Subject: Monitor arm for our office desks

Hello,

We fit out offices, and our customers want their screens off the desk and easy to move. We need a white, height-adjustable monitor arm for one flat screen, 100,000 a year, at a factory cost of no more than 40 euros. It will be used in dry offices.

Screens weigh 3.5 to 8 kg with our quick-release plate, and their weight acts about 30 mm ahead of the seat that the plate hangs on. The plate exists and is not part of this job. It drops over a wedge 48 mm high, 46 mm wide at the foot and 24 mm at the top, with edges undercut at 45 degrees. Its catch closes under a nub 33 mm above the wedge.

The arm mounts in the desk's 60 mm cable hole, in tops 18 to 30 mm thick, and covers a circle of 125 mm at most. A plug of 20 x 15 mm must still pass through the hole. Two cables should follow the arm, out of sight near the desk.

The screen's middle must go from 170 to 440 mm above the desk. The seat must reach 400 mm from the hole's centre, and come back to 180 mm. There is 300 mm free behind the hole.

The user moves the screen up or down with one hand, 25 N at most, and it stays where it is left. Its tilt may change by no more than 3 degrees on the way. It should also tilt 30 degrees up and down, and turn 90 degrees to each side at any height.

Our fitters set hundreds of arms alike, so the weight setting must be made from outside with an ordinary key, and be readable. Fingers must not get caught in the arm. Nothing may stay bent after 1.5 times the heaviest screen. The arm should weigh under 2.5 kg, as one person fits it.

Regards,
Purchasing

---

**What the screen does to the arm**

I size for 9 kg (88 N), one kilogram above the brief, and let the setting go down to 3 kg.

- Lifting: the head stays upright as the arm swings, so the screen loads the counterbalance as if it hung on the head's axis. With 265 mm between pivots that is 88 N x 0.265 m = 23 N·m, plus the arm's own weight.
- Bending: the weight acts 88 mm ahead of the head's axis. At the elbow it gives 88 N x 0.353 m = 31 N·m. At the desk, with both arms in line, it gives 88 N x 0.533 m = 47 N·m.

**Where the joints must stand**

The middle of the height range is 305 mm above the desk. I put the lifting pivot at 319 mm. An arm of 265 mm that swings 40 degrees each way then moves the head by 2 x 265 x sin 40° = 341 mm.

The seat lies 323 mm ahead of the pivot when the arm is level. The lower arm offsets the elbow by 180 mm, so the seat reaches 323 + 180 = 503 mm from the post and folds back to 323 - 180 = 143 mm. The post stands 15 mm off the hole's centre, so the offset must be at least 158 mm to fold back far enough. With the head down at 170 mm the seat lies only 277 mm ahead of the pivot, so reaching 400 mm there takes an offset of 138 mm.

**Layouts weighed**

| Choice | Taken | Alternative | Why it loses |
|---|---|---|---|
| Changing height | Sprung arm | Collar clamped on a pole | The user would hold 78 N while clamping; the limit is 25 N |
| Storing the lift | Coil springs and a screw | Gas spring | Its force is fixed. From 8 to 3.5 kg its lever would have to shrink to less than half, which needs a movable anchor. A sealed cylinder also costs more than coiled wire |
| Keeping the screen upright | Slider and short front link | Second full-length bar | The gap between two bars closes as they swing, and traps fingers |
| Tilting | Hoop that slides through the head | Hinge on the head's axis | At 8 kg the hinge must hold 78 N x 0.088 m = 6.9 N·m by friction, the hoop 78 N x 0.026 m = 2.0 N·m |
| Post in the hole | 15 mm off centre | On centre | The same 26 mm hub radius would leave a gap of 4 mm for plugs, not 19 mm |
| Upper arm's body | Two cast half shells | Tube with cast ends | The tube needs cut slots and more joints, which the cost aim speaks against |

**The counterbalance**

The adjusting screw hangs on the pivot pin and holds a nut plate. The springs push a tubular slider back from that plate, and the slider pushes a 42 mm link against a pin in the fork, below the pivot. Lowering the arm drives the slider 24 mm forward and squeezes the springs.

Two springs work one inside the other: 4.2 mm wire, 28.8 mm outside, and 2.9 mm wire, 19 mm outside, 19 N/mm together. At the heavy setting with the arm level they are 104 mm long and push with about 1,280 N. The slider moves 19.3 mm per radian there, so they give 1,280 N x 0.0193 m = 25 N·m. Backing the nut plate off by 42 mm takes away 800 N, which suits 3 kg.

With the arm down the springs push with up to 1,510 N, of which the outer one carries 1,000 N: 8 x 1,000 x 24.6 / (π x 4.2³) = 845 MPa. One spring of the same outside, rate and solid length needs 4.5 mm wire and reaches 8 x 1,510 x 24.3 / (π x 4.5³) = 1,025 MPa, close to where such wire takes a set.

At the top of the lift the spring seat lands on a spacer, so the springs are captive on their screw and don't load the arm's stop. A sprung pad rubs the right shell with about 175 N and helps to hold the height.

A 5 mm key reaches the screw through the elbow end. The nut plate carries a pointer under a clear lens with seven ticks, one for each kilogram from 3 to 9.

**Head and hoop**

The slider also pushes a 37 mm front link, which turns the head against the arm. With the arm down this link acts on a lever of only 9.3 mm and carries 7.8 N·m / 0.0093 m = 840 N.

The hoop is a 12 mm bar on a 56 mm radius. It slides in acetal liners for tilt, and the liners turn in the head for pan. They bear on the bar about 25 degrees each side of their middle, so the slide locks only at friction above about 0.47; dry acetal should give 0.2 to 0.3. For this the liners are 48 mm long and stand out of the 35 mm head. Disc springs under two side screws keep up the grip as the plastic wears.

**Standing on the desk**

The base is 110 mm across, with a C-shaped spigot in the hole. A steel post is pressed into it, and its M10 stem draws a channel-shaped plate against the desk from below. The plate is 52 mm wide, so it stays clear of the plug gap. At the post's 18 mm shank, 47 N·m gives 47,000 / 573 = 82 MPa.

The lower arm is one cranked casting with a covered cable channel in its underside. Ribs in a zigzag stiffen the open channel against twist.

**Materials and processes at 100,000 a year**

| Pieces | Material | Process and what it asks |
|---|---|---|
| Shells, lower arm, fork | Aluminium A380 | Pressure die casting, powder coat; draft, even walls, reamed or turned fits |
| Hoop | Aluminium A356, T6 | Gravity die casting; parting in the arc's plane, sliding arc polished |
| Base | Aluminium 6061-T6 | Drop forging; 3 degrees of draft |
| Slider and joint halves | PA6-GF30 | Injection moulding; cored walls |
| Liners, friction pad, guard; clip; caps; lens | Acetal; PA6; TPE; PC | Injection moulding |
| Cable cover | ABS | Extrusion; one section |
| Links | 16MnCr5 | Blanking, reaming, case-hardening |
| Nut plate | Sintered steel | Pressing, tapping |
| Post, adjusting and side screws | C10C | Cold forming, rolled threads |
| Pivot pin | 11SMnPb30 | Turning and milling from bar |
| Clamp plate, spring seat; side nuts | S355; S235 | Stamping |
| Spacer; spring guide | S235; acetal | Sawn tube |
| Springs | Spring steel | Coiling |
| Desk pad | EPDM | Die cutting |

Bought: swivel bushes, dowels, thrust washer, disc springs, wing nut, tipped set screws, printed warning label, and standard screws and nuts.

**Closing it up**

1. Liners and joint halves close round the hoop, with the front link pinned in.
2. Power link, guard and pivot pin go into the fork. The adjusting screw takes spacer, seat, guide, springs and nut plate, at the lightest setting.
3. The left shell takes the left slider, the head and the counterbalance. The right slider, brake and lens follow, and the right shell closes the arm. The warning label is stuck on last.
4. Bushes and cover go into the lower arm, pad and post onto the base.
5. At the desk the base is clamped and the arms are plugged in. Set screws keep them from lifting off. With the arm at the top the fitter sets the springs by the pointer, and only then hangs the screen.

**Check against the brief**

| Target | Verdict |
|---|---|
| Screens of 3.5 to 8 kg | Met by the sums with the arm level: about 3 to 9 kg |
| Plate's wedge and nub | Met: 48 mm high, 46 and 24 mm wide, undercut at about 45 degrees, nub 33 mm above |
| 60 mm hole, tops of 18 to 30 mm | Met: 15 to 38 mm |
| Circle of 125 mm | Met: 110 mm |
| Plug of 20 x 15 mm | Met: 17 mm left over a 20 mm width |
| Two cables, hidden near the desk | Met: clip on the upper arm, covered channel in the lower, with a mouth 19 mm wide and 9 mm high |
| Middle from 170 to 440 mm | Met: 149 to 489 mm |
| Reach 400 mm, back to 180 mm | Met at every height asked for: at least 442 mm, at most 158 mm |
| 300 mm free behind | Met: about 240 mm used |
| 25 N by hand | **Missed from about 6 kg up**: estimated 23 N up to 5 kg, 26 N at 6 kg, 30 N at 7 kg, up to 46 N at 9 kg near the bottom. The links must be laid out anew to match the springs to the screen at both ends of the lift, and pins and rings need less friction; both have to be worked out together, as friction also holds the screen, and with the tilt change, as the same slider keeps the head upright |
| Stays where it is left | To be tested; light screens use most of the friction |
| Tilt change of 3 degrees | To be tested: estimated 1.9 to 2.6 when new, perhaps 3.2 at 9 kg once the nylon has crept, which the new link layout must bring under 3 |
| Tilt 30 degrees each way | Met: 43 |
| Turn 90 degrees each way | Met with the 30 degrees of tilt asked for: the hoop's upper corner, 54 mm above and 18 mm behind the arc's centre, then stands 54 x cos 30° - 18 x sin 30° = 38 mm above the head's axis, and the shells' edge next to it 29 mm with the arm right down. Only there, with the hoop tilted right up to 43 degrees, does the turn end at about 88 |
| Setting from outside, readable | Met: 5 mm key through the elbow end, one tick per kilogram, 7 mm apart |
| No caught fingers | To be tested; the link under the elbow has a guard |
| 1.5 times the heaviest screen | To be tested; notches in fork and shells come close to yield, and need larger radii or thicker walls if they stay bent |
| Under 2.5 kg | Met: 2.1 kg |
| 40 euros | Not costed; coil springs, near-net castings and moulded sliders serve it, but the sum must be done before release |
| White | Met on base, arms and head; clip, caps and guard are grey, and must be moulded in white if they are to match |

Of three more weak spots I accept only the last. The stops have no buffers, so a dropped screen or a bare arm let go from low down can dent them. The fitter must hang the screen with the arm at the top, and a screen hung before the springs are set must be held until they are. And the base is not located in holes larger than 60 mm.

The first two can hurt someone. So a label on the upper arm's left side warns to hang the screen and take it off only with the arm at the top, as a bare arm flies up from lower down. It also asks for the springs to be set before the screen is hung, which they allow while captive at the top. A label holds nothing, though: both lift stops must also get buffers, and the lift a lock that keeps the arm at the top while a screen is hung or taken off.

The model that follows still lacks the lighter lift, the buffers and the lock. Please don't release the arm before they are in it and tried.

design.py (build123d, millimetres) builds the pieces and their assembly, and ends with product, the parts list, where each made piece names the folder of its shop programs. Its other words: bodies: what moves as one, the first standing still; joins: how the copies of a body hold; joints: a tree, each at 0 in the pose drawn; flexible: thin and springy; stops: copies that meet at the end of a range; loops: pins that close a linkage; couples: gears, screws, belts and cables; springs: their two ends; order: each copy with the way it comes from, and how far; show: about six seconds of the product at work; stands: false if it is held, hung or bolted down; mounted: what a wall, door or bench holds; carries: the load of its use; yearly: how many are made in a year; spec: the ratings, loads, sizes and flows of such a product. Part 1 of 2:

FILE: design.py
"""Desk monitor arm with a coil-spring counterbalance, for screens of 3 to 9 kg.

The arms and the head are drawn in side view: x forward, y up, z to the viewer's side ("left").
The arm stands bare. Its maker's quick-release plate (VESA 75/100, turntable, catch) stays screwed to the screen,
drops over the wedge on the hoop, and is a unit of its own
"""
from math import atan2, cos, degrees, radians, sin, sqrt, tan

from build123d import *


DRAFT, CORE_DRAFT, FORGE_DRAFT, PLASTIC_DRAFT, PLAY = 1.5, 2.5, 3, 1, 0.2

LIFT, PAN, TILT = 40, 103, 11
DROP, PAN_LIMIT, TILT_LIMIT = 40, 134.5, 43  # ends of travel
LEAN = 2  # of the bare head; a screen takes up the play in the links, and sets the pan axis plumb

# Base, located in a standard 60 mm grommet hole, which lies off centre, under the cable notch
BASE_R, BASE_H, RIM_H, DOME_R, WELL_R, WELL_Z = 55, 12.5, 4, 130, 21, 10.5
PAD_IN, PAD_OUT, PAD_T, PAD_SLIT = 40, 54, 1, 2
NOTCH_TURN, NOTCH_R, NOTCH_IN, NOTCH_OUT = -110, 26, (14, 20), (70, 40)
GROMMET_D, GROMMET_X, HUB_Z = 60, 15, -10
DESK_T, SHANK_D, STEM_D, STEM_Z = 38, 18, 10, -60
CLAMP_L, CLAMP_W, CLAMP_H, CLAMP_T, CLAMP_BEND, CLAMP_HOLE, WING_H = 110, 52, 17, 4, 7.5, 11, 26

# Swivels
FLANGE_D, FLANGE_T = 35, 1.5
SPIGOT_D, SPIGOT_PLAY, SPIGOT_L, GROOVE_D, GROOVE_AT, GROOVE_W = 25, 0.04, 39, 21, 33.5, 5.5  # h9, as the bushes ask
SOCKET_D, SOCKET_L, BUSH_L, SET_SCREW_D, SET_SCREW_L, TIP_D, TIP_L, TIP_SEAT = 28, 39, 28.5, 5, 6, 3, 2.5, 2

# Lower arm and cable cover
LOWER_R, RUN, MITRE, BEND_R, FOOT_Y, KNEE_Y, TOP_Y = 19, 180, 22.5, 15, WELL_Z + FLANGE_T, 54, 266.5
SEAM, CHANNEL_FROM, CHANNEL_TO = 5.5, -25, 224
COVER_FROM, COVER_L, COVER_T, COVER_MITRE = 31, 214, 1.6, 25
CHANNEL_W, LOWER_WALL, LOWER_RIBS, RIB_PITCH, TONGUE_W, BARB = 25.6, 4, 5, 26, 30.2, 0.6
MOUTH_W, MOUTH_H = 19, 4.5

# Fork, about the pivot
COLLAR_TOP, COLLAR_H, FORK_W, FORK_GAP, CHEEK_FRONT, FORK_PIN = -37, 14, 20, 9.4, 16, (5, -18.5)
CHEEK_R, CHEEK_REAR, PIVOT_D, PIVOT_L, PIVOT_SEAT, PIVOT_FLAT = 12, -13, 14, 26, 15, 5
PIVOT_SCREW_D, PIVOT_BORE, PIVOT_THREAD, STOP_FROM, STOP_TO = 5, 4.2, 8.5, 11, 18
COLLAR_FOOT = COLLAR_TOP - COLLAR_H

# Shells of the upper arm, about the pivot
ARM_L, ARM_R, TAIL, BELLY_FROM, BELLY_END = 265, 19.5, -39, -34, 76
RING_IN, RING_FACE, RING_EYE_D, CAP_D = 11.8, 20.5, 19, 10.5
CLIP_X, CLIP_W, CLIP_T, CLIP_DROP = 208, 12, 3.5, 34
ARM_WALL, NECK_X, BORE_END, THROAT, TRACK_X, TRACK_Y = 2.5, 243, 246, (245, 8.5), 210, 12.2
TIE_AT, TIE_SEAT, TIE_R, CLIP_BARB, CLIP_WRAP = (225, -12), 7.5, 5.5, (7, 3, 2), 9
STOP_WEB_Y, HEEL_RIB_X, HEEL_RIB_Y = 6, -29, -8.8
LENS_X, LENS_Y, LENS_L, LENS_W, LENS_T, TICKS, TICK_PITCH = 183.5, 18.1, 48, 8, 2, 7, 7
LABEL_X, LABEL_L, LABEL_W, LABEL_T = 105, 70, 20, 0.2
BORE_R, BELLY_W = ARM_R - ARM_WALL, FORK_W + 1

# Counterbalance, set for a screen of 9 kg
POWER_W, POWER_PIN, GUARD_X, GUARD_L = 9, 6, 20, 26
POWER_L, POWER_T, POWER_EYES, REAR_PIN, REAR_PIN_L, REAR_PIN_Y, GUARD_T, HOOK_L = 42, 4, (12, 14), 8, 18, -11.5, 1.5, 10
FRONT_L, FRONT_T, FRONT_EYES, FRONT_PIN, FRONT_PIN_L, JOINT_PIN = 37, 3, (11, 7.5), 4, 16, (-6, -15.5)
NOSE_PIN, NOSE_PIN_L, NOSE_PIN_Y, EYE_PLAY = 5, 26, 5, 0.1
SLIDER_R, SLIDER_WALL, SLIDER_FROM, SLIDER_TO, FLOOR_X, FLOOR_T, STROKE = BORE_R - 0.25, 2, 21, 220.5, 41, 3.5, 25
SPRING_SEAT_T, SPRING_SEAT_BORE, SPRING_L = 3, 6.6, 117
OUTER_SPRING, INNER_SPRING = (28.8, 4.2, 17, 171.5), (19, 2.9, 25.5, 168)  # outside, wire, coils, free length; 19 N/mm together
GUIDE, SPACER = (12.7, 6.35, 83), (8, 6.4, FLOOR_X - PIVOT_FLAT)  # tubes: outside, bore, length
NUT_T, NUT_HUB_D, NUT_HUB_L, TAB_W, KEYWAY_Z, NUT_TRAVEL, STOP_NUT_T = 3.5, 12.5, 4.5, 4, 15.8, (-1, 42), 3
ADJUSTER_D, ADJUSTER_HEAD, ADJUSTER_TIP, KEY, THRUST_T = 6, 10, 210, 5, 1
BRAKE_L, BRAKE_W, BRAKE_T, BRAKE_Z, BRAKE_SPRING = 14, 10.4, 2.4, 6.1, (10, 1.7, 2.5, 11.5)
SPRING_X, BRAKE_X, BRAKE_SPRING_L = FLOOR_X + SPRING_SEAT_T, (SLIDER_FROM + SLIDER_WALL + FLOOR_X - FLOOR_T) / 2, BORE_R - BRAKE_T - BRAKE_Z
NUT_X, HEAD_X = SPRING_X + SPRING_L, -PIVOT_FLAT - THRUST_T
STOP_NUTS = (NUT_X + NUT_TRAVEL[0] - NUT_HUB_L - STOP_NUT_T, NUT_X + NUT_TRAVEL[1] + NUT_T)

# Head joint, about its own axis
JOINT_R, JOINT_W, JOINT_GAP, LUG_X, LUG_W, PAN_X = 17.5, 23, 0.6, 25, 16.5, 8
CLAMP_SCREWS, SIDE_HEAD_H, COIN_SLOT = [(20.5, 13), (20.5, -13)], 2, (2, 1.5)
TRUNNION_R, TRUNNION_TOP, DISC_Z, DISC_GAP = 16, 14, 11.1, 0.55
LINER_R, LINER_L, LINER_LIP, LINER_GAP, GROOVE_PLAY, CLAMP_SEAT = 9.5, 48, 0.8, 1, 0.25, 3.75
SIDE_NUT_R, SIDE_NUT_W, SIDE_NUT_T, SIDE_NUT_Z, SIDE_WEB, SIDE_HEAD_Z = 13, 16, 4, 12.2, 1.6, 18.3
SIDE_STUD_D, SIDE_PITCH, SIDE_PILOT = 10, 1, (5.8, 1)
SIDE_STUD_L = SIDE_HEAD_Z - DISC_Z - DISC_GAP

# Hoop, about the centre of its arc
HOOP_R, BAR_D = 56, 12
SPINE_X, SPINE_BOW, SPINE_T, SPINE_W, SPINE_END_W, SPINE_L = -13, 5, 5.5, 21, 16, 123
SEAT_X, SEAT_TOP, SEAT_FOOT, SEAT_TOP_W, SEAT_FOOT_W = -4, 21, -27, 23, 46
ARC_X = HOOP_R - 2

# Places that follow from the linkage
fork_pin = Vector(FORK_PIN).rotate(Axis.Z, -LIFT)
rear_pin = Vector(fork_pin.X + sqrt(POWER_L**2 - (REAR_PIN_Y - fork_pin.Y) ** 2), REAR_PIN_Y)
joint_pin = Vector(ARM_L, 0) + Vector(JOINT_PIN).rotate(Axis.Z, LEAN - LIFT)
nose_pin = Vector(joint_pin.X - sqrt(FRONT_L**2 - (NOSE_PIN_Y - joint_pin.Y) ** 2), NOSE_PIN_Y)

LOW, HIGH = (Align.CENTER, Align.CENTER, Align.MIN), (Align.CENTER, Align.CENTER, Align.MAX)
DIAGONAL = Plane((0, KNEE_Y, 0), x_dir=(0, 0, 1), z_dir=(-1, 1, 0))  # z up the lower arm, y to its front
SOCKETS = [Plane((0, FOOT_Y, 0), z_dir=(0, 1, 0)), Plane((-RUN, TOP_Y, 0), z_dir=(0, -1, 0))]
SET_SCREWS = [socket.from_local_coords((0, 0, GROOVE_AT - FLANGE_T)) for socket in SOCKETS]


def slab(x0, x1, y0, y1, height, draft, corner=0):
    """A drafted block on z = 0, by its edges."""
    with BuildPart() as part:
        with BuildSketch() as outline:
            Polygon((x0, y0), (x1, y0), (x1, y1), (x0, y1), align=None)
            if corner:
                fillet(outline.vertices(), corner)
        extrude(amount=height, taper=draft)
    return part.part


def barrel(radius, x0, x1, draft, corner):
    """The left half of a cylinder along x, with drafted and rounded ends."""
    with BuildPart() as part:
        with BuildSketch(Plane.YZ.offset(x0 - 1)):
            Circle(radius)
        extrude(amount=x1 - x0 + 2)
        add(slab(x0, x1, -2 * radius, 2 * radius, radius + 1, draft), mode=Mode.INTERSECT)
        fillet(part.edges().filter_by(GeomType.ELLIPSE), corner)
    return part.part


def tube(outside, bore, length):
    with BuildPart() as part:
        Cylinder(outside / 2, length, align=LOW)
        Hole(bore / 2)
    return part.part


# Base and desk clamp

def base_forging():
    """Solid, with a C-shaped spigot that fits the desk's hole and leaves 19 mm of it open for plugs"""
    (x0, y0), (x1, y1) = NOTCH_IN, NOTCH_OUT
    with BuildPart() as base:
        with BuildSketch(Plane.XZ) as profile:
            with BuildLine():
                Polyline((BASE_R - 0.2, RIM_H), (BASE_R, PAD_T), (0, PAD_T), (0, WELL_Z), (WELL_R, WELL_Z), (WELL_R + 0.2, BASE_H))
                RadiusArc((WELL_R + 0.2, BASE_H), (BASE_R - 0.2, RIM_H), DOME_R)
            make_face()
            fillet(profile.vertices().sort_by(Axis.X)[-2], 2)
        revolve(axis=Axis.Z)
        with BuildSketch(Plane.XY.offset(PAD_T)) as notch:  # for the cables
            Polygon((x0, -y0), (x1, -y1), (x1, y1), (x0, y0), align=None)
            Circle(NOTCH_R, mode=Mode.SUBTRACT)
            fillet(notch.vertices(), 4)
        extrude(amount=BASE_H, dir=(0, 0, 1), taper=-FORGE_DRAFT, mode=Mode.SUBTRACT)
        with BuildSketch(Plane.XY.offset(PAD_T)) as spigot:
            with Locations((GROMMET_X, 0)):
                Circle(GROMMET_D / 2 - 0.5)
            add(notch.sketch_local, mode=Mode.SUBTRACT)
            fillet(spigot.vertices().group_by(Axis.X)[-1], 2.5)
        extrude(amount=HUB_Z - PAD_T, taper=FORGE_DRAFT)
    return base.part


def make_base():
    with BuildPart() as base:
        add(base_forging())
        Hole(SHANK_D / 2)
    return base.part


def make_desk_pad():
    """Glued under the base. Across the notch it is free and slit, so that cables are laid in from the side."""
    with BuildPart() as pad:
        with BuildSketch():
            Circle(PAD_OUT)
            with Locations((GROMMET_X + GROMMET_D / 2 - PAD_IN, 0)):
                Circle(PAD_IN, mode=Mode.SUBTRACT)
            Rectangle(BASE_R, PAD_SLIT, align=(Align.MIN, Align.CENTER), mode=Mode.SUBTRACT)
        extrude(amount=PAD_T)
    return pad.part


def spigot_outline():
    """(radius, distance from the shoulder) of a swivel pin, grooved for its set screw"""
    r, g0, g1 = (SPIGOT_D - SPIGOT_PLAY) / 2, GROOVE_AT - GROOVE_W / 2, GROOVE_AT + GROOVE_W / 2
    return [(r, 0), (r, g0), (GROOVE_D / 2, g0), (GROOVE_D / 2, g1), (r, g1), (r, SPIGOT_L - 0.8), (r - 0.8, SPIGOT_L)]


def make_post():
    """A knurled shank for the base, and an M10 stem through the desk"""
    shank, stem = SHANK_D / 2 + 0.04, STEM_D / 2
    with BuildPart() as post:
        with BuildSketch(Plane.XZ):
            Polygon((0, STEM_Z), (stem - 1, STEM_Z), (stem, STEM_Z + 1), (stem, HUB_Z - 5), (shank, HUB_Z + 1), (shank, WELL_Z),
                    *[(r, WELL_Z + h) for r, h in spigot_outline()], (0, WELL_Z + SPIGOT_L), align=None)
        revolve(axis=Axis.Z)
    return post.part


def make_clamp_plate():
    """A channel that bridges the desk's hole from below"""
    with BuildPart() as plate:
        with BuildSketch(Plane.YZ) as section:
            Rectangle(CLAMP_W, CLAMP_H, align=(Align.CENTER, Align.MIN))
            fillet(section.vertices().group_by(Axis.Y)[0], CLAMP_BEND + CLAMP_T)
            with Locations((0, CLAMP_T + CLAMP_H)):
                RectangleRounded(CLAMP_W - 2 * CLAMP_T, 2 * CLAMP_H, CLAMP_BEND, mode=Mode.SUBTRACT)
        extrude(amount=CLAMP_L / 2, both=True)
        fillet(plate.edges().filter_by(Axis.Y).group_by(Axis.Z)[-1], CLAMP_T)
        Hole(CLAMP_HOLE / 2)
    return plate.part


# Lower arm

def crank(radius):
    """A round bar with two softened mitres: the mitre's ellipse, carried along the centre line."""
    with BuildLine() as path:
        FilletPolyline((0, -LOWER_R), (0, KNEE_Y), (-RUN, KNEE_Y + RUN), (-RUN, TOP_Y + LOWER_R), radius=BEND_R)
    with BuildPart() as part:
        for edge in path.edges():
            for point in edge.positions([0, 1] if edge.geom_type == GeomType.LINE else [0, 0.25, 0.5, 0.75, 1]):
                with BuildSketch(Plane(point, x_dir=(0, 0, 1), z_dir=Vector(0, 1).rotate(Axis.Z, MITRE))):
                    Ellipse(radius, radius / cos(radians(MITRE)))
            loft()
        for socket in SOCKETS:
            split(bisect_by=socket)
    return part.part


def cover_room():
    """The stretch of the lower arm that the cover closes."""
    with BuildPart() as room:
        with BuildSketch():
            Polygon((CHANNEL_FROM + 3, -KNEE_Y), (CHANNEL_FROM - 1.5, 2 * KNEE_Y), (10 - RUN, TOP_Y), (10 - RUN, CHANNEL_TO), (-RUN - 22, CHANNEL_TO), (-RUN - 22, -KNEE_Y), align=None)
        extrude(amount=LOWER_R + 2, both=True)
        with Locations(SOCKETS[1]):
            Cone(SOCKET_D / 2 + 4.5, SOCKET_D / 2 + 3, TOP_Y - CHANNEL_TO, align=LOW, mode=Mode.SUBTRACT)
    return room.part


def cable_exit():
    """Below the cover the cables leave between two skirts"""
    w = CHANNEL_W / 2
    with BuildPart() as room:
        add(crank(LOWER_R - LOWER_WALL + 0.5))
        with Locations(DIAGONAL):
            Box(2 * LOWER_R, 3 * LOWER_R, 3 * KNEE_Y, align=(Align.CENTER, Align.MAX, Align.CENTER))
        with BuildSketch(Plane.ZX.offset(FOOT_Y)):
            Polygon((0, 0), (w + 2.6, 0), (w + 2.6, CHANNEL_FROM + 3), (w - 1, CHANNEL_FROM - 4), (0, CHANNEL_FROM - 4), align=None)
            mirror(about=Plane.YZ)
            Circle(LOWER_R + 0.5, mode=Mode.SUBTRACT)
        extrude(amount=2 * KNEE_Y, dir=(0, 1, 0), taper=1.2, mode=Mode.INTERSECT)
    return room.part


def upper_core():
    with BuildPart() as core:
        with Locations(SOCKETS[1]):
            Cone(SOCKET_D / 2 - 0.3, SOCKET_D / 2 - 1.1, SOCKET_L, align=LOW)
    return core.part


def lower_arm_casting():
    w, t = CHANNEL_W / 2, TONGUE_W / 2
    edge = [(w - 0.6, 3), (w, -SEAM - 4), (t - 1, -SEAM - 4), (t, -SEAM - 2.3), (t, -SEAM - 2), (t - BARB - 0.3, -SEAM - 1.1),
            (t - BARB - 0.3, -SEAM - 0.1), (LOWER_R + 1, 0.1 - SEAM), (LOWER_R + 1, -LOWER_R - 1)]  # a grooved tongue for the cover's barbs
    with BuildPart() as channel:
        with BuildSketch(DIAGONAL):
            with BuildLine():
                ThreePointArc(edge[0], (0, LOWER_R - LOWER_WALL), (-edge[0][0], edge[0][1]))
                Polyline(*edge, *[(-x, y) for x, y in edge[::-1]])
            make_face()
        extrude(amount=1.5 * RUN)
        add(cover_room(), mode=Mode.INTERSECT)
        for k in range(LOWER_RIBS):  # a zigzag of ribs against twisting
            x, reach = CHANNEL_FROM - 5 - RIB_PITCH * (k + 0.5), (-1) ** k * (RIB_PITCH - 4) / sqrt(2)
            for rise, half in ((-4, 3), (1.4 * LOWER_R, 4.5)):
                with BuildSketch(Plane((x, KNEE_Y - x + rise, 0), x_dir=(0, 0, 1), z_dir=(1, 1, 0))):
                    Polygon((-t, reach - half), (t, -reach - half), (t, half - reach), (-t, reach + half), align=None)
            loft(ruled=True, mode=Mode.SUBTRACT)
    with BuildPart() as knee:
        with Locations(SOCKETS[0]):
            Cone(SOCKET_D / 2 - 0.3, SOCKET_D / 2 - 2, KNEE_Y + 1.5 * LOWER_R, align=LOW)
        add(crank(LOWER_R - LOWER_WALL), mode=Mode.INTERSECT)
    with BuildPart() as arm:
        add(crank(LOWER_R))
        add([channel.part, knee.part, cable_exit(), upper_core()], mode=Mode.SUBTRACT)
        with BuildSketch(Plane((-RUN, CHANNEL_TO, 0), x_dir=(0, 0, 1), z_dir=(1, 0, 0))):  # two cables enter over the cover's top
            SlotOverall(MOUTH_W, 2 * MOUTH_H)
        extrude(amount=LOWER_R, both=True, mode=Mode.SUBTRACT)
    return arm.part


def make_lower_arm():
    with BuildPart() as arm:
        add(lower_arm_casting())
        with Locations(*SOCKETS):
            Cylinder(SOCKET_D / 2, BUSH_L + 0.5, align=LOW, mode=Mode.SUBTRACT)
            with Locations((0, 0, BUSH_L + 0.5)):  # the drill's point
                Cone(SOCKET_D / 2 - 0.2, 0, 8, align=LOW, mode=Mode.SUBTRACT)
        with Locations(*SET_SCREWS):
            Cylinder(SET_SCREW_D / 2, LOWER_R + 1, align=HIGH, mode=Mode.SUBTRACT)
    return arm.part


def cover_section():
    """A C with a barb on each lip. The barbs hold on a slope of 45 degrees, so that the cover can be pulled off."""
    tip, lip = TONGUE_W / 2 - BARB, -SEAM - 2 * PLAY
    with BuildSketch() as section:
        Circle(LOWER_R - PLAY)
        Circle(LOWER_R - PLAY - COVER_T, mode=Mode.SUBTRACT)
        Polygon((tip, lip), (tip, lip - 0.6), (tip + 1.6, lip - 2.2), (tip + 2.5, lip), align=None)
        mirror(about=Plane.YZ)
        split(bisect_by=Plane.XZ.offset(-lip))
    return section.sketch


def make_cable_cover():
    with BuildPart() as cover:
        extrude(cover_section(), amount=COVER_L + LOWER_R, dir=(0, 0, 1))
        split(bisect_by=Plane((0, -SEAM, COVER_L), z_dir=(0, -sin(radians(COVER_MITRE)), -cos(radians(COVER_MITRE)))))
    return cover.part


# Fork and pivot

def fork_gap(reach=LOWER_R + 4):
    """The slot between the cheeks. Its floor falls at the front, under the link"""
    top = 3 * CHEEK_R
    flare = (top - COLLAR_TOP) * tan(radians(DRAFT))
    with BuildPart() as gap:
        with BuildSketch():
            Polygon((-reach, top), (-reach, COLLAR_TOP), (13, COLLAR_TOP), (LOWER_R + 0.5, COLLAR_TOP - 5.5), (reach, COLLAR_TOP - 5.5), (reach, top), align=None)
        extrude(amount=FORK_W, both=True)
        with BuildSketch(Plane.ZY):
            Polygon(*[(side * w, y) for side in (1, -1) for w, y in [(FORK_GAP / 2 - flare, 2 * COLLAR_TOP - top), (FORK_GAP / 2 + flare, top)][::side]], align=None)
        extrude(amount=reach, both=True, mode=Mode.INTERSECT)
    return gap.part

def fork_casting():
    r, tip, roof = SPIGOT_D / 2, COLLAR_FOOT - SPIGOT_L, COLLAR_FOOT + 6
    with BuildPart() as fork:
        with BuildSketch() as profile:  # collar and spigot, cored from below
            Polygon((0, COLLAR_TOP + 0.2), (0, roof + 2), (6.5, roof + 2), (7.5, tip), (r + 0.3, tip), (r + 1, roof), (LOWER_R - 3.5, roof),
                    (LOWER_R - 3, COLLAR_FOOT - 0.4), (LOWER_R, COLLAR_FOOT - 0.4), (LOWER_R, COLLAR_TOP + 0.2), align=None)
            fillet(profile.vertices().group_by(Axis.X)[-1].sort_by(Axis.Y)[-1], 1.5)
        revolve(axis=Axis.Y)
        roof_block = slab(-2 * LOWER_R, 2 * LOWER_R, tip - 5, COLLAR_TOP, LOWER_R + 1, CORE_DRAFT)
        add(roof_block + roof_block.mirror(Plane.XY), mode=Mode.INTERSECT)
        with BuildSketch():
            with BuildLine():
                crown = CenterArc((0, 0), CHEEK_R, 90 - DROP, 85 + DROP)
                nose = [Vector(STOP_TO, y).rotate(Axis.Z, -DROP) for y in (CHEEK_R - 4, CHEEK_R)]  # the bottom stop
                Polyline(crown @ 1, (CHEEK_REAR, COLLAR_TOP - 1), (CHEEK_FRONT, COLLAR_TOP - 1), (CHEEK_FRONT, -CHEEK_R), *nose, crown @ 0)
            make_face()
        extrude(amount=FORK_W / 2, taper=DRAFT, both=True)
        add(fork_gap(), mode=Mode.SUBTRACT)
    return fork.part


def make_fork():
    with BuildPart() as fork:
        add(fork_casting())
        with BuildSketch():  # turned
            Polygon(*[(r, COLLAR_FOOT - h) for r, h in spigot_outline()], (0, COLLAR_FOOT - SPIGOT_L), (0, COLLAR_FOOT - SPIGOT_L - 1),
                    (LOWER_R + 1, COLLAR_FOOT - SPIGOT_L - 1), (LOWER_R + 1, COLLAR_FOOT), align=None)
        revolve(axis=Axis.Y, mode=Mode.SUBTRACT)
        Hole(PIVOT_D / 2)
        with Locations(FORK_PIN):
            Hole(POWER_PIN / 2 - 0.01)  # reamed 0.02 under the pin
    return fork.part

def make_pivot_pin():
    """Tapped M5 from both ends. The adjusting screw passes through it, between two flats"""
    with BuildPart() as pin:
        Cylinder(PIVOT_D / 2 - 0.03, PIVOT_L)
        chamfer(pin.edges().filter_by(GeomType.CIRCLE), 0.5)
        Hole(PIVOT_BORE / 2)
        with Locations(Plane.XY.offset(PIVOT_L / 2), (-Plane.XY).offset(PIVOT_L / 2)):
            Hole(PIVOT_SCREW_D / 2, PIVOT_THREAD)
        with Locations(Plane.YZ.offset(PIVOT_FLAT), Plane.ZY.offset(PIVOT_FLAT)):
            Cylinder(ADJUSTER_HEAD / 2 + 0.25, PIVOT_D, align=LOW, mode=Mode.SUBTRACT)
            Hole(ADJUSTER_D / 2 + 0.15, PIVOT_D)
    return pin.part


def make_screw_cap():
    """A soft plug, whose bead is squeezed in the pivot screw's counterbore."""
    with BuildPart() as cap:
        with BuildSketch(Plane.XZ):
            r = CAP_D / 2
            Polygon((0, 3.1), (r - 0.4, 2.9), (r, 2.4), (r + 0.05, 1.4), (r + 0.25, 1.1), (r + 0.25, 0.5), (r - 0.1, 0), (r - 0.8, 0), (r - 2.4, 1.7), (0, 1.7), align=None)
        revolve(axis=Axis.Z)
    return cap.part


# Shells

def lens_blank(grow=0):
    """A pane with a V edge all round, which the shells close on"""
    with BuildPart() as pane:
        with BuildSketch():
            RectangleRounded(LENS_L + 2 * grow, LENS_W + 1.5 + 2 * grow, 3)
        extrude(amount=LENS_T / 2 + 3 * grow, taper=35)
        mirror(about=Plane.XY)
    return pane.part


LENS_PLACE = Pos(LENS_X, LENS_Y) * Rot(-90, 0, 0)


def shell_openings():
    """Belly slot for the fork, heel that is the top stop, throat for the head, gauge window and key hole."""
    half = BELLY_W / 2
    with BuildPart() as openings:
        with BuildSketch(Plane.XZ.offset(BORE_R - 5)):
            with BuildLine():
                Polyline((BELLY_END - half, half), (BELLY_FROM + half * tan(radians(CORE_DRAFT)), half), (BELLY_FROM, 0), (BELLY_END, 0))
                RadiusArc((BELLY_END, 0), (BELLY_END - half, half), -half - 1)
            make_face()
        extrude(amount=2 * ARM_R, dir=(0, -1, 0))
        add(Rot(0, 0, -LIFT) * slab(-2 * ARM_R, 0, COLLAR_TOP - ARM_R, COLLAR_TOP, half, CORE_DRAFT))
        with BuildSketch(Plane((ARM_L, 0, 0))):  # the roof runs on into a bulkhead, as far as the hoop allows
            x, y = THROAT[0] - ARM_L, THROAT[1]
            brow = [Vector(PAN_X - LINER_R - 2, reach).rotate(Axis.Z, LEAN + DROP) for reach in (2 * ARM_R, ARM_R / 2)]
            Polygon((x, -2 * ARM_R), (2 * ARM_R, -2 * ARM_R), (2 * ARM_R, brow[0].Y), *brow, (-JOINT_R + 3, y), (x, y), align=None)
            Circle(JOINT_R + 0.9)
        extrude(amount=RING_IN, taper=CORE_DRAFT)
        add(LENS_PLACE * lens_blank(PLAY))
        with Locations(Plane.YZ.offset(TAIL - 1)):
            Cylinder(KEY / 2 + 1, ARM_WALL + 2, align=LOW)
    return openings.part


def make_shell(left):
    with BuildPart() as room:
        add(barrel(BORE_R, TAIL + ARM_WALL, BORE_END, DRAFT, 1))
        with Locations((0, 0, FORK_W / 2 + 2 * PLAY)):
            Cone(PIVOT_D / 2 + 3, PIVOT_D / 2 + 3.4, BORE_R - FORK_W / 2, align=LOW, mode=Mode.SUBTRACT)
        with Locations(TIE_AT):
            Cone(TIE_R, TIE_R + 0.6, BORE_R, align=LOW, mode=Mode.SUBTRACT)
        add(slab(STOP_FROM, STOP_TO, CHEEK_R, ARM_R, BORE_R, -DRAFT), mode=Mode.SUBTRACT)  # lands on the fork's nose
        add(Pos(0, 0, FORK_W / 2 + 2 * PLAY) * slab(0, STOP_TO - 1, STOP_WEB_Y, ARM_R, BORE_R, -DRAFT), mode=Mode.SUBTRACT)  # ties that pad to the pivot's boss
        for front, foot in ((BELLY_FROM, -ARM_R), (HEEL_RIB_X, HEEL_RIB_Y - ARM_WALL)):  # a pad and a rib back the heel
            add(slab(TAIL, front, foot, HEEL_RIB_Y, BORE_R, -CORE_DRAFT), mode=Mode.SUBTRACT)
        add(slab(TAIL, HEAD_X - ADJUSTER_D - 1.5, KEY / 2 + 1.2, KEY / 2 + 3.2, BORE_R, -DRAFT), mode=Mode.SUBTRACT)  # leads the key to the adjusting screw, and keeps that from backing out
        add(slab(TRACK_X, ARM_L, TRACK_Y, ARM_R, BORE_R, -DRAFT), mode=Mode.SUBTRACT)  # the slider's nose bears on this track
        add(Pos(0, 0, 2 * FRONT_T) * slab(TIE_AT[0], ARM_L, -ARM_R, TIE_AT[1] + TIE_R - 0.2, BORE_R, -DRAFT), mode=Mode.SUBTRACT)  # carries the ring's spread to the tie screw
    with BuildPart() as shell:
        add(barrel(ARM_R, TAIL, ARM_L, DRAFT, 2))
        split(bisect_by=Plane.YZ.offset(NECK_X), keep=Keep.BOTTOM)
        for x, half in ((NECK_X, ARM_R), (ARM_L - 4, ARM_R + 4)):  # the neck flares into the ring
            with BuildSketch(Plane.YZ.offset(x)):
                Ellipse(half, ARM_R)
                split(bisect_by=Plane.ZX)
        loft()
        with BuildSketch(Plane.XZ.shift_origin((ARM_L, 0, 0))):  # ring
            with BuildLine():
                Polyline((ARM_R - 0.2, RING_IN + 1.5), (ARM_R, RING_IN), (0, RING_IN), (0, RING_FACE), (RING_EYE_D / 2 + 1.5, RING_FACE))
                RadiusArc((RING_EYE_D / 2 + 1.5, RING_FACE), (ARM_R - 0.2, RING_IN + 1.5), 11)
            make_face()
        revolve(axis=Axis((ARM_L, 0, 0), (0, 0, 1)))
        add([room.part, shell_openings()], mode=Mode.SUBTRACT)
        with Locations((ARM_L, 0, RING_IN)):  # seats of trunnion, side nut and side screw
            Cylinder(TRUNNION_R + PLAY / 2, TRUNNION_TOP + 0.3 - RING_IN, align=LOW, mode=Mode.SUBTRACT)
            Cone(SIDE_STUD_D / 2 + 0.8, SIDE_STUD_D / 2 + 0.3, RING_FACE - RING_IN, align=LOW, mode=Mode.SUBTRACT)
        with BuildSketch(Plane((ARM_L, 0, SIDE_NUT_Z + SIDE_NUT_T))):
            offset(side_nut_outline(), PLAY)
        extrude(amount=SIDE_NUT_T, dir=(0, 0, -1), taper=-CORE_DRAFT, mode=Mode.SUBTRACT)
        with Locations((ARM_L, 0, SIDE_NUT_Z + SIDE_NUT_T + SIDE_WEB)):
            Cone(RING_EYE_D / 2, RING_EYE_D / 2 + 0.3, 2 * ARM_WALL, align=LOW, mode=Mode.SUBTRACT)
        Cylinder(PIVOT_D / 2 + 0.075, PIVOT_L / 2, align=LOW, mode=Mode.SUBTRACT)
        Hole(PIVOT_SCREW_D / 2 + 0.25)
        with Locations((0, 0, PIVOT_SEAT)):
            Cylinder(CAP_D / 2, ARM_R, align=LOW, mode=Mode.SUBTRACT)
        with BuildSketch(Plane((CLIP_X, 0, BORE_R - 0.5))):  # window for the clip's barb
            Rectangle(CLIP_BARB[0] + PLAY, CLIP_BARB[1] + PLAY)
        extrude(amount=ARM_WALL + 1, taper=-CORE_DRAFT, mode=Mode.SUBTRACT)
        with Locations(TIE_AT):  # register and hole of the tie screw
            if left:
                Cylinder(3.8, 1.5, align=HIGH)
            else:
                Cylinder(4, 1.8, align=LOW, mode=Mode.SUBTRACT)
            with Locations((0, 0, -2)):
                Cone(2.25, 2.65, TIE_SEAT + 2, align=LOW, mode=Mode.SUBTRACT)
        with BuildSketch(Plane((*TIE_AT, TIE_SEAT))):
            Circle(3.75) if left else RegularPolygon(3.6, 6, major_radius=False)
        extrude(amount=ARM_R - TIE_SEAT, taper=-CORE_DRAFT, mode=Mode.SUBTRACT)
    return shell.part if left else shell.part.mirror(Plane.XY)


def make_left_shell():
    return make_shell(True)


def make_right_shell():
    return make_shell(False)


def make_gauge_lens():
    """One tick for each kilogram"""
    with BuildPart() as lens:
        add(lens_blank())
        with Locations((0, 0, LENS_T / 2)), GridLocations(TICK_PITCH, 0, TICKS, 1):
            Box(0.6, LENS_W - 3, 0.3, align=HIGH, mode=Mode.SUBTRACT)
    return lens.part


def make_cable_clip():
    """A U that hangs under the arm, and wraps it past its middle: x across the arm, y up, z along it."""
    r, low = ARM_R, ARM_R + CLIP_T - CLIP_DROP
    length, height, depth = CLIP_BARB
    with BuildPart() as clip:
        with BuildSketch():
            SlotCenterPoint((0, low / 2), (0, 0), 2 * (r + CLIP_T))
            SlotCenterPoint((0, low / 2), (0, 0), 2 * r, mode=Mode.SUBTRACT)
        extrude(amount=CLIP_W / 2, dir=(0, 0, 1), taper=PLASTIC_DRAFT)
        mirror(about=Plane.XY)
        with BuildSketch(Plane.ZY):
            with Locations((0, CLIP_WRAP)):
                RectangleRounded(CLIP_W + 0.4, 2 * CLIP_DROP + CLIP_W, CLIP_W / 2, align=(Align.CENTER, Align.MAX))
        extrude(amount=2 * r, both=True, mode=Mode.INTERSECT)
        with BuildSketch():  # square barbs
            Polygon((r + 1, -height / 2), (r + 1, height / 2), (r - depth + 0.6, height / 2), (r - depth, height / 2 - 0.6), (r - depth, -height / 2), align=None)
            mirror(about=Plane.YZ)
        extrude(amount=length / 2, both=True)
    return clip.part


# Counterbalance

def slider_openings():
    """Slots for the links, the guard and the pointer, the spacer's hole, and room for the shells' track and tie boss."""
    with BuildPart() as openings:
        add(slab(SLIDER_FROM - 1, FLOOR_X + 1, -ARM_R, 0, POWER_T / 2 + PLAY, CORE_DRAFT))
        add(slab(SLIDER_FROM - 1, rear_pin.X - POWER_EYES[1] / 2, -ARM_R, 0, POWER_T / 2 + GUARD_T + 0.5, CORE_DRAFT))
        add(slab(nose_pin.X - FRONT_EYES[0], SLIDER_TO + 1, -ARM_R, ARM_R, FRONT_T / 2 + PLAY, CORE_DRAFT))
        add(slab(NUT_X + NUT_TRAVEL[0] - STROKE - 1, SLIDER_TO + 1, TRACK_Y - 2, ARM_R, TAB_W / 2 + 1.3, CORE_DRAFT))
        add(slab(TRACK_X - STROKE - 4, ARM_L, TRACK_Y - 0.55, 2 * ARM_R, ARM_R, 0.5, 5))
        add(slab(TIE_AT[0] - TIE_R - STROKE - 2, ARM_L, -2 * ARM_R, TIE_AT[1] + TIE_R + 1.6, ARM_R, CORE_DRAFT, TIE_R + 2))
        with Locations(Plane.YZ.offset(SLIDER_FROM - 1)):
            Cylinder(SPACER[0] / 2 + 0.5, FLOOR_X - SLIDER_FROM + 2, align=LOW)
    return openings.part


def make_slider(left):
    """Half of the tube that holds the springs and drives both links. The right half carries the friction pad"""
    inner, boss, key, brake = SLIDER_R - SLIDER_WALL, REAR_PIN / 2 + 2, TAB_W / 2 + PLAY, BRAKE_W / 2 + PLAY
    with BuildPart() as room:
        add(barrel(inner, SLIDER_FROM + SLIDER_WALL, FLOOR_X - FLOOR_T, PLASTIC_DRAFT, 1))
        add(barrel(inner, FLOOR_X - 0.15, SLIDER_TO - SLIDER_WALL, 0.6, 0.3))
        with BuildSketch():
            with Locations(rear_pin):
                Circle(boss)
                Rectangle(FLOOR_X - rear_pin.X - 1, 2 * boss - 1, align=(Align.MIN, Align.CENTER))
            with Locations(nose_pin + (2, 2.5)):
                RectangleRounded(NOSE_PIN + 9, NOSE_PIN + 9.5, 4)
        extrude(amount=inner, taper=-PLASTIC_DRAFT, mode=Mode.SUBTRACT)
        if not left:
            add(Pos(0, 0, BRAKE_Z - 1.5) * slab(SLIDER_FROM + 1, FLOOR_X - 1, -brake - SLIDER_WALL, brake + SLIDER_WALL, inner, -PLASTIC_DRAFT), mode=Mode.SUBTRACT)
    with BuildPart() as slider:
        add(barrel(SLIDER_R, SLIDER_FROM, SLIDER_TO, PLASTIC_DRAFT, 1))
        with Locations(rear_pin):
            Cone(boss + 0.4, boss + 0.2, REAR_PIN_L / 2 + 1.1, align=LOW)
        add([room.part, slider_openings()], mode=Mode.SUBTRACT)
        add(Pos(0, 0, inner - 1) * slab(NUT_X + NUT_TRAVEL[0] - STROKE - 1, STOP_NUTS[1] + 1.5, -key, key, KEYWAY_Z - inner + 1, PLASTIC_DRAFT, 1), mode=Mode.SUBTRACT)  # keyway, over the nut plate's whole travel; its floor keeps the nose in one piece
        if not left:
            add(Pos(BRAKE_X, 0, BRAKE_Z) * slab(-BRAKE_L / 2 - PLAY, BRAKE_L / 2 + PLAY, -brake, brake, inner, -0.6, 0.5), mode=Mode.SUBTRACT)
        for pin, d, length in ((rear_pin, REAR_PIN, REAR_PIN_L), (nose_pin, NOSE_PIN, NOSE_PIN_L)):
            with Locations(pin):
                Cylinder(d / 2 + 0.075, length / 2 + PLAY, align=LOW, mode=Mode.SUBTRACT)
        with Locations(nose_pin):  # relieved, so that the pin bears next to the wall
            Cone(NOSE_PIN / 2 + 0.5, NOSE_PIN / 2 + 0.3, NOSE_PIN_L / 2 - 5, align=LOW, mode=Mode.SUBTRACT)
    return slider.part if left else slider.part.mirror(Plane.XY)


def make_left_slider():
    return make_slider(True)


def make_right_slider():
    return make_slider(False)


def make_friction_pad():
    """A saddle over the brake spring, which presses it on the right shell, the way that shell closes. On the arm's axis"""
    with BuildPart() as pad:
        with BuildSketch(Plane.XY.offset(BORE_R)):
            RectangleRounded(BRAKE_L, BRAKE_W, 0.6)
        extrude(amount=BORE_R - BRAKE_Z - 2, dir=(0, 0, -1), taper=-0.6)
        Cylinder(BORE_R, 2 * BRAKE_L, rotation=(0, 90, 0), mode=Mode.INTERSECT)
        add(slab(-BRAKE_SPRING[0] / 2 - 0.5, BRAKE_SPRING[0] / 2 + 0.5, -BRAKE_W, BRAKE_W, BORE_R - BRAKE_T, PLASTIC_DRAFT), mode=Mode.SUBTRACT)
    return pad.part


def spring(length, outside, wire, *_):
    """The room that a coil spring with ground ends takes at its fitted length"""
    return tube(outside, outside - 2 * wire, length)


def make_outer_spring():
    return spring(SPRING_L, *OUTER_SPRING)  # wound right-handed, and guided by the slider


def make_inner_spring():
    return spring(SPRING_L, *INNER_SPRING)  # wound left-handed, so that the coils can't mesh


def make_brake_spring():
    return spring(BRAKE_SPRING_L, *BRAKE_SPRING)  # about 175 N


def make_spring_guide():
    """Rides on the adjusting screw, and keeps the inner spring straight and off the outer one"""
    return tube(*GUIDE)


def make_spring_seat():
    """Spreads the springs' force over the slider's floor"""
    return tube(OUTER_SPRING[0] - 0.3, SPRING_SEAT_BORE, SPRING_SEAT_T)


def make_spacer():
    """The spring seat lands on it at the top of the lift: the springs are captive on their screw, and don't load the top stop"""
    return tube(*SPACER)


def make_adjusting_screw():
    """M6, with the head of ISO 4762. The nut plate travels between two locked thin nuts"""
    r, head, top = ADJUSTER_D / 2, ADJUSTER_HEAD / 2, ADJUSTER_D - HEAD_X
    with BuildPart() as screw:
        with BuildSketch(Plane.XZ):
            Polygon((0, -ADJUSTER_TIP), (r - 0.7, -ADJUSTER_TIP), (r, 0.7 - ADJUSTER_TIP), (r, -HEAD_X), (head, -HEAD_X), (head, top - 0.4), (head - 0.4, top), (0, top), align=None)
        revolve(axis=Axis.Z)
        with BuildSketch(Plane.XY.offset(top)):
            RegularPolygon(KEY / 2, 6, major_radius=False)
        extrude(amount=-0.7 * KEY, mode=Mode.SUBTRACT)
    return screw.part


def make_nut_plate():
    """Its side tabs key it in the slider, its top tab is the gauge's pointer, and its hub centres the inner spring"""
    with BuildPart() as nut:
        with BuildSketch():
            Circle(SLIDER_R - SLIDER_WALL - 0.35)
            RectangleRounded(2 * (KEYWAY_Z - PLAY), TAB_W, 0.3)
            RectangleRounded(TAB_W, BORE_R - 0.6, 0.8, align=(Align.CENTER, Align.MIN))
        extrude(amount=NUT_T)
        Cylinder(NUT_HUB_D / 2, NUT_HUB_L, align=HIGH)
        fillet(nut.edges(Select.LAST).filter_by(GeomType.CIRCLE).sort_by(Axis.Z)[-1], 0.3)
        Hole(ADJUSTER_D / 2)
    return nut.part


def link(length, thickness, eyes, pins):
    """Case-hardened, so that its eyes last on the hardened pins."""
    with BuildPart() as part:
        with BuildSketch(Plane.XY.offset(-thickness / 2)):
            SlotCenterPoint((length / 2, 0), (0, 0), min(eyes))
            with Locations((length * eyes.index(max(eyes)), 0)):
                Circle(max(eyes) / 2)
        extrude(amount=thickness)
        for x, pin in zip((0, length), pins):
            with Locations((x, 0)):
                Hole((pin + EYE_PLAY) / 2)
    return part.part


def make_power_link():
    with BuildPart() as power:
        add(link(POWER_L, POWER_T, POWER_EYES, (POWER_PIN, REAR_PIN)))
        with BuildSketch():  # a waist for the guard
            with Locations((GUARD_X, 0)), GridLocations(0, 2 * POWER_W, 1, 2):
                RectangleRounded(GUARD_L + 2.2, POWER_W, 1.4)
        extrude(amount=POWER_T, both=True, mode=Mode.SUBTRACT)
    return power.part


def make_front_link():
    return link(FRONT_L, FRONT_T, FRONT_EYES, (NOSE_PIN, FRONT_PIN))


def make_finger_guard():
    """A channel that snaps up over the power link's waist: x along the link, z up, on the link's centre line."""
    slot, half = POWER_T / 2 + 0.1, POWER_W / 2 + PLAY
    with BuildPart() as guard:
        with BuildSketch(Plane.XY.offset(-half)):
            Rectangle(GUARD_L, 2 * (slot + GUARD_T))
            Rectangle(HOOK_L, 2 * slot, mode=Mode.SUBTRACT)  # the mould reaches the hooks through here
        extrude(amount=-GUARD_T)
        with BuildSketch(Plane((0, slot + GUARD_T / 2, -half))):
            Rectangle(GUARD_L, GUARD_T)
        extrude(amount=2 * half + 1.8, taper=0.6)
        with BuildSketch(Plane.YZ):
            Polygon((slot - 0.55, half), (slot + 0.5, half), (slot + 0.5, half + 1.8), (slot + 0.3, half + 1.8), (slot - 0.55, half + 0.4), align=None)
        extrude(amount=HOOK_L / 2 - 0.5, both=True)
        mirror(about=Plane.XZ)
    return guard.part


# Head

def joint_openings():
    """The liners' seat, and the slot in which the front link swings."""
    with BuildPart() as openings:
        with Locations((PAN_X, 0)):
            Cylinder(LINER_R, 6 * JOINT_R, rotation=(90, 0, 0))
        add(slab(-2 * JOINT_R, PAN_X - LINER_R + 2, -2 * JOINT_R, 2 * JOINT_R, FRONT_T / 2 + PLAY, 0))
    return openings.part

def make_joint(left):
    face, cheek, lip = Plane.XY.offset(JOINT_GAP / 2), JOINT_W / 2, TRUNNION_R - 2.7
    with BuildPart() as pocket:
        with BuildSketch(Plane.XY.offset(FRONT_T / 2 + 3)):
            Circle(lip - 0.2)
            Circle(7.8, mode=Mode.SUBTRACT)
            with Locations(JOINT_PIN):
                Circle(FRONT_PIN / 2 + 2.7, mode=Mode.SUBTRACT)
            split(bisect_by=Plane.YZ.offset(2), keep=Keep.BOTTOM)
            Circle(3.1)
        extrude(amount=cheek - FRONT_T / 2 - 3, dir=(0, 0, 1), taper=-PLASTIC_DRAFT)
        with Locations((PAN_X, 0)):
            Cylinder(LINER_R + 2.4, 2 * JOINT_R, rotation=(90, 0, 0), mode=Mode.SUBTRACT)
    with BuildPart() as joint:
        for front, top in ((LUG_X, LUG_W / 2), (TRUNNION_R + 0.5, cheek)):
            with BuildSketch(face):
                with BuildLine():
                    FilletPolyline((0, -JOINT_R), (front, -JOINT_R), (front, JOINT_R), (0, JOINT_R), radius=2)
                    CenterArc((0, 0), JOINT_R, 90, 180)
                make_face()
            extrude(amount=top - JOINT_GAP / 2, taper=PLASTIC_DRAFT)
        with Locations((*JOINT_PIN, JOINT_GAP / 2)):
            Cone(FRONT_PIN / 2 + 2.6, FRONT_PIN / 2 + 2.4, FRONT_PIN_L / 2 + 1.6, align=LOW)
        with BuildSketch(Plane.XY.offset(cheek)):  # trunnion
            Circle(TRUNNION_R)
            Circle(lip, mode=Mode.SUBTRACT)
        extrude(amount=TRUNNION_TOP - cheek)
        with Locations((0, 0, DISC_Z)):  # seat of the disc spring
            Cylinder(6.4, 1, align=LOW, mode=Mode.SUBTRACT)
        add([pocket.part, joint_openings()], mode=Mode.SUBTRACT)
        with Locations(JOINT_PIN):
            Cylinder(FRONT_PIN / 2 + 0.075, FRONT_PIN_L / 2 + PLAY, align=LOW, mode=Mode.SUBTRACT)
        with BuildSketch():  # cores out the lug
            with Locations((CLAMP_SCREWS[0][0] + 0.6, 0)):
                SlotOverall(16, 4, rotation=90)
        extrude(amount=LUG_W / 2 - 2.5, taper=PLASTIC_DRAFT, mode=Mode.SUBTRACT)
        with Locations(*CLAMP_SCREWS):
            Hole(1.7)
        with BuildSketch(Plane.XY.offset(CLAMP_SEAT)):
            with Locations(*CLAMP_SCREWS):
                Circle(3) if left else RegularPolygon(2.85, 6, major_radius=False, rotation=30)
        extrude(amount=LUG_W / 2 - CLAMP_SEAT, taper=-PLASTIC_DRAFT, mode=Mode.SUBTRACT)
    return joint.part if left else joint.part.mirror(Plane.XY)


def make_left_joint():
    return make_joint(True)


def make_right_joint():
    return make_joint(False)


def liner_blank():
    """A sleeve with a lip at each face of the joint. Its tapered ends stand 6 mm out of the joint, for a long bearing"""
    lip, end = JOINT_R + 0.1, LINER_L / 2
    half = [(LINER_R, lip), (LINER_R + LINER_LIP, lip + 0.1), (LINER_R + LINER_LIP, lip + 1.5), (BAR_D / 2 + 0.5, end + 1), (0, end + 1)]
    with BuildPart() as blank:
        with BuildSketch():
            Polygon(*half, *[(r, -y) for r, y in half[::-1]], align=None)
        revolve(axis=Axis.Y)
        add(Pos(0, 0, LINER_GAP / 2) * slab(-2 * LINER_R, 2 * LINER_R, -end, end, 2 * LINER_R, PLASTIC_DRAFT), mode=Mode.INTERSECT)
    return blank.part


def make_hoop_liner():
    """Half of the sleeve that turns in the joint for pan. The hoop slides in it for tilt, and bears on its ends, 51 degrees of arc apart,
    which is too far for it to lock. The groove is wider than the coated bar, and meets it at its floor"""
    with BuildPart() as liner:
        add(liner_blank())
        with Locations((ARC_X, 0, -GROOVE_PLAY)):
            Torus(HOOP_R, BAR_D / 2 + GROOVE_PLAY, mode=Mode.SUBTRACT)
    return liner.part


def side_nut_outline():
    with BuildSketch() as outline:
        Circle(SIDE_NUT_R)
        Rectangle(SIDE_NUT_W, 2 * SIDE_NUT_R + 1, mode=Mode.INTERSECT)
        fillet(outline.vertices(), 1.5)
    return outline.sketch


def make_side_nut():
    """Lies keyed in the ring, and carries the side screw"""
    with BuildPart() as nut:
        extrude(side_nut_outline(), amount=SIDE_NUT_T, dir=(0, 0, 1))
        Hole(SIDE_STUD_D / 2)
    return nut.part

def make_side_screw():
    """M10 x 1 with a nylon patch. Turned clockwise, its end presses the disc spring, which its pilot centres."""
    r, stud, end, (pilot, reach) = RING_EYE_D / 2 - PLAY, SIDE_STUD_D / 2, -SIDE_STUD_L, SIDE_PILOT
    with BuildPart() as screw:
        with BuildSketch(Plane.XZ):
            Polygon((0, end - reach), (pilot / 2 - 0.3, end - reach), (pilot / 2, end), (stud - 0.6, end), (stud, end + 0.6), (stud, 0), (r, 0),
                    (r, SIDE_HEAD_H - 0.6), (r - 1.5, SIDE_HEAD_H), (0, SIDE_HEAD_H), align=None)
        revolve(axis=Axis.Z)
        with Locations((0, 0, SIDE_HEAD_H)):
            Box(RING_EYE_D, *COIN_SLOT, align=HIGH, mode=Mode.SUBTRACT)
    return screw.part


def make_hoop():
    back, end = SPINE_X - SPINE_T, SPINE_L / 2 - SPINE_END_W / 2
    with BuildPart() as spine:
        with BuildSketch(Plane.ZY.offset(-SEAT_X - 1)):
            with BuildLine():
                ThreePointArc((SPINE_END_W / 2, end), (0, SPINE_L / 2), (-SPINE_END_W / 2, end))
                ThreePointArc((SPINE_END_W / 2, -end), (0, -SPINE_L / 2), (-SPINE_END_W / 2, -end))
                for side in (1, -1):
                    ThreePointArc((side * SPINE_END_W / 2, end), (side * SPINE_W / 2, 0), (side * SPINE_END_W / 2, -end))
            make_face()
        extrude(amount=SEAT_X + 3 - back, dir=(-1, 0, 0))
        with BuildSketch():  # the nub at the top takes the catch of the screen's plate
            with BuildLine():
                tip = SPINE_L / 2 + 1
                ThreePointArc((back - 1, tip), (back + SPINE_BOW, 0), (back - 1, -tip))
                Polyline((SPINE_X, end), (SPINE_X + 2.5, end + 0.5), (SPINE_X + 2, end + 4), (SPINE_X - 2, tip), (back - 1, tip))
                ThreePointArc((SPINE_X, end), (SPINE_X + SPINE_BOW, 0), (SPINE_X - 1, -tip))
                Line((SPINE_X - 1, -tip), (back - 1, -tip))
            make_face()
        extrude(amount=SPINE_W / 2 + 1, taper=DRAFT, mode=Mode.INTERSECT)
    with BuildPart() as seat:  # a wedge with dovetailed edges
        for x, inset, sag in ((SEAT_X + 1, 0, 0), (SEAT_X - 2, 0, 0), (SPINE_X + 1, 6, 7)):
            with BuildSketch(Plane.ZY.offset(-x)):
                Polygon((0, SEAT_FOOT - sag - 0.6), (SEAT_FOOT_W / 2 - 2 - inset, SEAT_FOOT - sag), (SEAT_FOOT_W / 2 - inset, SEAT_FOOT + 2 - sag),
                        (SEAT_TOP_W / 2 + 0.5 - inset, SEAT_TOP - 2), (SEAT_TOP_W / 2 - 1.5 - inset, SEAT_TOP), (0, SEAT_TOP + 0.4), align=None)
        loft(ruled=True)
        add(slab(SPINE_X + 1, SEAT_X, -SPINE_L, SPINE_L, SEAT_FOOT_W, 2), mode=Mode.INTERSECT)
    with BuildPart() as hoop:
        Torus(HOOP_R, BAR_D / 2)
        add(slab(-2 * HOOP_R, SPINE_X - 3, -2 * HOOP_R, 2 * HOOP_R, BAR_D, DRAFT), mode=Mode.INTERSECT)
        add([spine.part, seat.part])
        mirror(about=Plane.XY)
    return hoop.part


# Bought parts

def socket_screw(d, length, head_d, head_h, key, button=False):
    with BuildPart() as screw:
        Cylinder(d / 2, length, align=HIGH)
        if button:
            with BuildSketch(Plane.XZ):
                Polygon((0, 0), (head_d / 2, 0), (head_d / 2, 0.4), (0.4 * head_d, 1.3), (0.22 * head_d, head_h), (0, head_h), align=None)
            revolve(axis=Axis.Z)
        elif head_h:
            Cylinder(head_d / 2, head_h, align=LOW)
        with BuildSketch(Plane.XY.offset(head_h)):
            RegularPolygon(key / 2, 6, major_radius=False)
        extrude(amount=-0.4 * d, mode=Mode.SUBTRACT)
    return screw.part


def hex_nut(d, across, height, collar=0):
    with BuildPart() as nut:
        with BuildSketch():
            RegularPolygon(across / 2, 6, major_radius=False)
        extrude(amount=height)
        if collar:  # holds the nylon ring
            with Locations((0, 0, height)):
                Cone(0.47 * across, 0.4 * across, collar, align=LOW)
        Hole(d / 2)
    return nut.part


def dowel(d, length):
    with BuildPart() as pin:
        Cylinder(d / 2, length)
        chamfer(pin.edges().filter_by(GeomType.CIRCLE), d / 10)
    return pin.part


def make_swivel_bush():
    """Plastic plain bearing with a flange, ISO 3547 sizes"""
    with BuildPart() as bush:
        Cylinder(SOCKET_D / 2 + 0.045, BUSH_L, align=LOW)
        chamfer(bush.edges().sort_by(Axis.Z)[-1], 0.5)
        Cylinder(FLANGE_D / 2, FLANGE_T, align=HIGH)
        Hole(SPIGOT_D / 2)
    return bush.part


def make_warning_label():
    """Printed, and bent round the left shell's side. On the arm's axis"""
    with BuildPart() as label:
        Cylinder(ARM_R + LABEL_T, 2 * LABEL_L, rotation=(0, 90, 0))
        Cylinder(ARM_R, 3 * LABEL_L, rotation=(0, 90, 0), mode=Mode.SUBTRACT)
        with BuildSketch():
            RectangleRounded(LABEL_L, 2 * ARM_R * sin(LABEL_W / 2 / ARM_R), 2)
        extrude(amount=2 * ARM_R, mode=Mode.INTERSECT)
    return label.part


def make_set_screw():
    with BuildPart() as screw:
        add(socket_screw(SET_SCREW_D, SET_SCREW_L, 0, 0, 2.5))
        with Locations((0, 0, -SET_SCREW_L)):
            Cylinder(TIP_D / 2, TIP_SEAT, align=LOW, mode=Mode.SUBTRACT)
    return screw.part


def make_set_screw_tip():
    with BuildPart() as tip:
        Cylinder(TIP_D / 2, TIP_L + TIP_SEAT, align=LOW)
    return tip.part


def make_wing_nut():
    with BuildPart() as nut:
        Cone(10, 8, 13, align=LOW)
        with BuildSketch(Plane.XZ):
            Polygon((7, 4.5), (9, 4.5), (19, 12), (25, 23), (17, WING_H), (7, 13), align=None)
            mirror(about=Plane.YZ)
        extrude(amount=2, both=True)
        Hole(STEM_D / 2)
    return nut.part


def make_disc_spring():
    """Drawn at its free height: the side screw presses it down."""
    with BuildPart() as disc:
        with BuildSketch(Plane.XZ):
            Polygon((6.25, 0), (6.25, 0.35), (3.1, 0.8), (3.1, 0.45), align=None)
        revolve(axis=Axis.Z)
    return disc.part


# Frames of the side-view pieces in the product
def aimed(start, end):
    return Pos(start) * Rot(0, 0, degrees(atan2(end.Y - start.Y, end.X - start.X)))


FLIP, ALONG = Rot(180, 0, 0), Rot(0, 90, 0)
DESK = Pos(0, 0, DESK_T + CLAMP_T + WING_H)
LOWER = DESK * Rot(90, 0, 0)
FORK = LOWER * Pos(-RUN, TOP_Y + FLANGE_T - COLLAR_FOOT)
ARM = FORK * Rot(0, 0, LIFT)
RING = ARM * Pos(ARM_L, 0)
JOINT = RING * Rot(0, 0, LEAN - LIFT)
LINER = JOINT * Pos(PAN_X, 0) * Rot(0, -PAN, 0)
HOOP = LINER * Pos(ARC_X, 0) * Rot(0, 0, TILT)
POWER = ARM * aimed(fork_pin, rear_pin)
BASE = DESK * Rot(0, 0, NOTCH_TURN)
CLAMP = BASE * Pos(0, 0, -DESK_T) * Rot(0, 0, 90) * FLIP
BRAKE = ARM * Pos(BRAKE_X, 0) * FLIP
SIDES = (Location(), FLIP)

if __name__ == "__main__":
    bush, liner, cap = make_swivel_bush(), make_hoop_liner(), make_screw_cap()
